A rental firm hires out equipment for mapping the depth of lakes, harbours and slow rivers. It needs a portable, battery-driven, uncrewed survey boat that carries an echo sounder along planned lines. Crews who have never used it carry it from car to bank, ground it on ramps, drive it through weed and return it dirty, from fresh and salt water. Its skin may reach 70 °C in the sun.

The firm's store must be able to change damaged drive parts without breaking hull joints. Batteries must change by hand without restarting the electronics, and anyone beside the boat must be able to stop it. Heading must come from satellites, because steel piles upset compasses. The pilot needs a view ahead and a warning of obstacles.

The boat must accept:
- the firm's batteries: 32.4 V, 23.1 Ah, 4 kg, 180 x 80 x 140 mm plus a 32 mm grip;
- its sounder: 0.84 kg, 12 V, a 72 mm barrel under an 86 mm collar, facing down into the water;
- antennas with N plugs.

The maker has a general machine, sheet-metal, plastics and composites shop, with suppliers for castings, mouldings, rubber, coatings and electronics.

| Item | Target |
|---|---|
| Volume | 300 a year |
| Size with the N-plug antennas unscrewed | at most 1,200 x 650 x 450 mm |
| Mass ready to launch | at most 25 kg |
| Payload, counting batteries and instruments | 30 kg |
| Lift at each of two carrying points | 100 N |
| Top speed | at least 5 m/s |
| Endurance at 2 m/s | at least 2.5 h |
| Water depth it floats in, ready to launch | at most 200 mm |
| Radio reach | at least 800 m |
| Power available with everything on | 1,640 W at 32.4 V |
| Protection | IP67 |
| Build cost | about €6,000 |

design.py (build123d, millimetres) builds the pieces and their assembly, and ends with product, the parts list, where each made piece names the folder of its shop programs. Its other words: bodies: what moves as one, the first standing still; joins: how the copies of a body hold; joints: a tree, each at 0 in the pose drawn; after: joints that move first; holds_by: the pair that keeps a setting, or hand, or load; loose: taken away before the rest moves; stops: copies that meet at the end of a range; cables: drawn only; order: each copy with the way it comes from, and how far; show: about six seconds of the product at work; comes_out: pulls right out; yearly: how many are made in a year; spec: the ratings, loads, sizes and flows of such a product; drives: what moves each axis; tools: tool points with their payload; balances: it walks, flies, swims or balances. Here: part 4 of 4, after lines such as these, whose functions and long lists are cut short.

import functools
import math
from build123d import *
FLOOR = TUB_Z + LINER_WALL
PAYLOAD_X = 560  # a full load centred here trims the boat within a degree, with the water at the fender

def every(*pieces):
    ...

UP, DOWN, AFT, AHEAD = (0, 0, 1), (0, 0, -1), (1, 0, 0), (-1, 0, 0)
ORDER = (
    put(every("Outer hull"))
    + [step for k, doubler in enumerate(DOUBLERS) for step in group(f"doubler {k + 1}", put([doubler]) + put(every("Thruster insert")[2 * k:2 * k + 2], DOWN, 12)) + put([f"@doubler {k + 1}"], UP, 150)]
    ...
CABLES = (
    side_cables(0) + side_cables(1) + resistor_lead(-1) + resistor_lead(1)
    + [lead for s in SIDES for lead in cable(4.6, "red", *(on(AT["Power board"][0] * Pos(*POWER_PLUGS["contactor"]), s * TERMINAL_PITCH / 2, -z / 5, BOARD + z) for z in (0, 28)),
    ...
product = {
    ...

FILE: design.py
    "drives": [
        {"joint": "port propeller", "by": ["Stator-1", "Rotor-1"], "rated": 0.7, "peak": 1.06, "speed": 7200 * 6},
        {"joint": "starboard propeller", "by": ["Stator-2", "Rotor-2"], "rated": 0.7, "peak": 1.06, "speed": 7200 * 6},
        {"joint": "camera pan", "by": ["Camera pan motor-1", "Camera turret-1"], "rated": 0.03, "peak": 0.05, "speed": 60},
        {"joint": "camera tilt", "by": ["Camera turret-1", "Camera lens-1"], "rated": 0.02, "peak": 0.03, "speed": 50},
    ],
    "balances": True,
    "tools": [{"on": "Liner-1", "at": [PAYLOAD_X, 0, FLOOR], "payload_kg": 30}],  # packs and instruments count in it; the rest is stowed ahead of the packs and beside them
    "cables": CABLES,
    "order": ORDER,
    "show": [
        {"move": {"bow handle": -85, "stern handle": 100}, "seconds": 1},
        {"light": True, "seconds": 0.5},
        {"move": {"port propeller": 1440, "starboard propeller": 1440, "camera pan": 90}, "seconds": 1.5, "steady": True},
        {"move": {"port propeller": 3600, "starboard propeller": -720, "camera pan": -90, "camera tilt": 60}, "seconds": 3, "steady": True},
        {"move": {"port propeller": 5040, "starboard propeller": 720, "camera pan": 0, "camera tilt": 0}, "seconds": 1.5, "steady": True},
    ],
    "spec": {"size": [1050, 550, None], "grams": 20000, "volts": 32.4, "watts": 1640, "ip": 67,
             "loads": [{"on": "Liner-1", "newtons": 295, "way": DOWN, "at": [PAYLOAD_X, 0, FLOOR]},  # the payload, on the floor over the keel
                       *({"on": handle, "newtons": 100, "way": UP} for handle in every("Handle"))]},
}
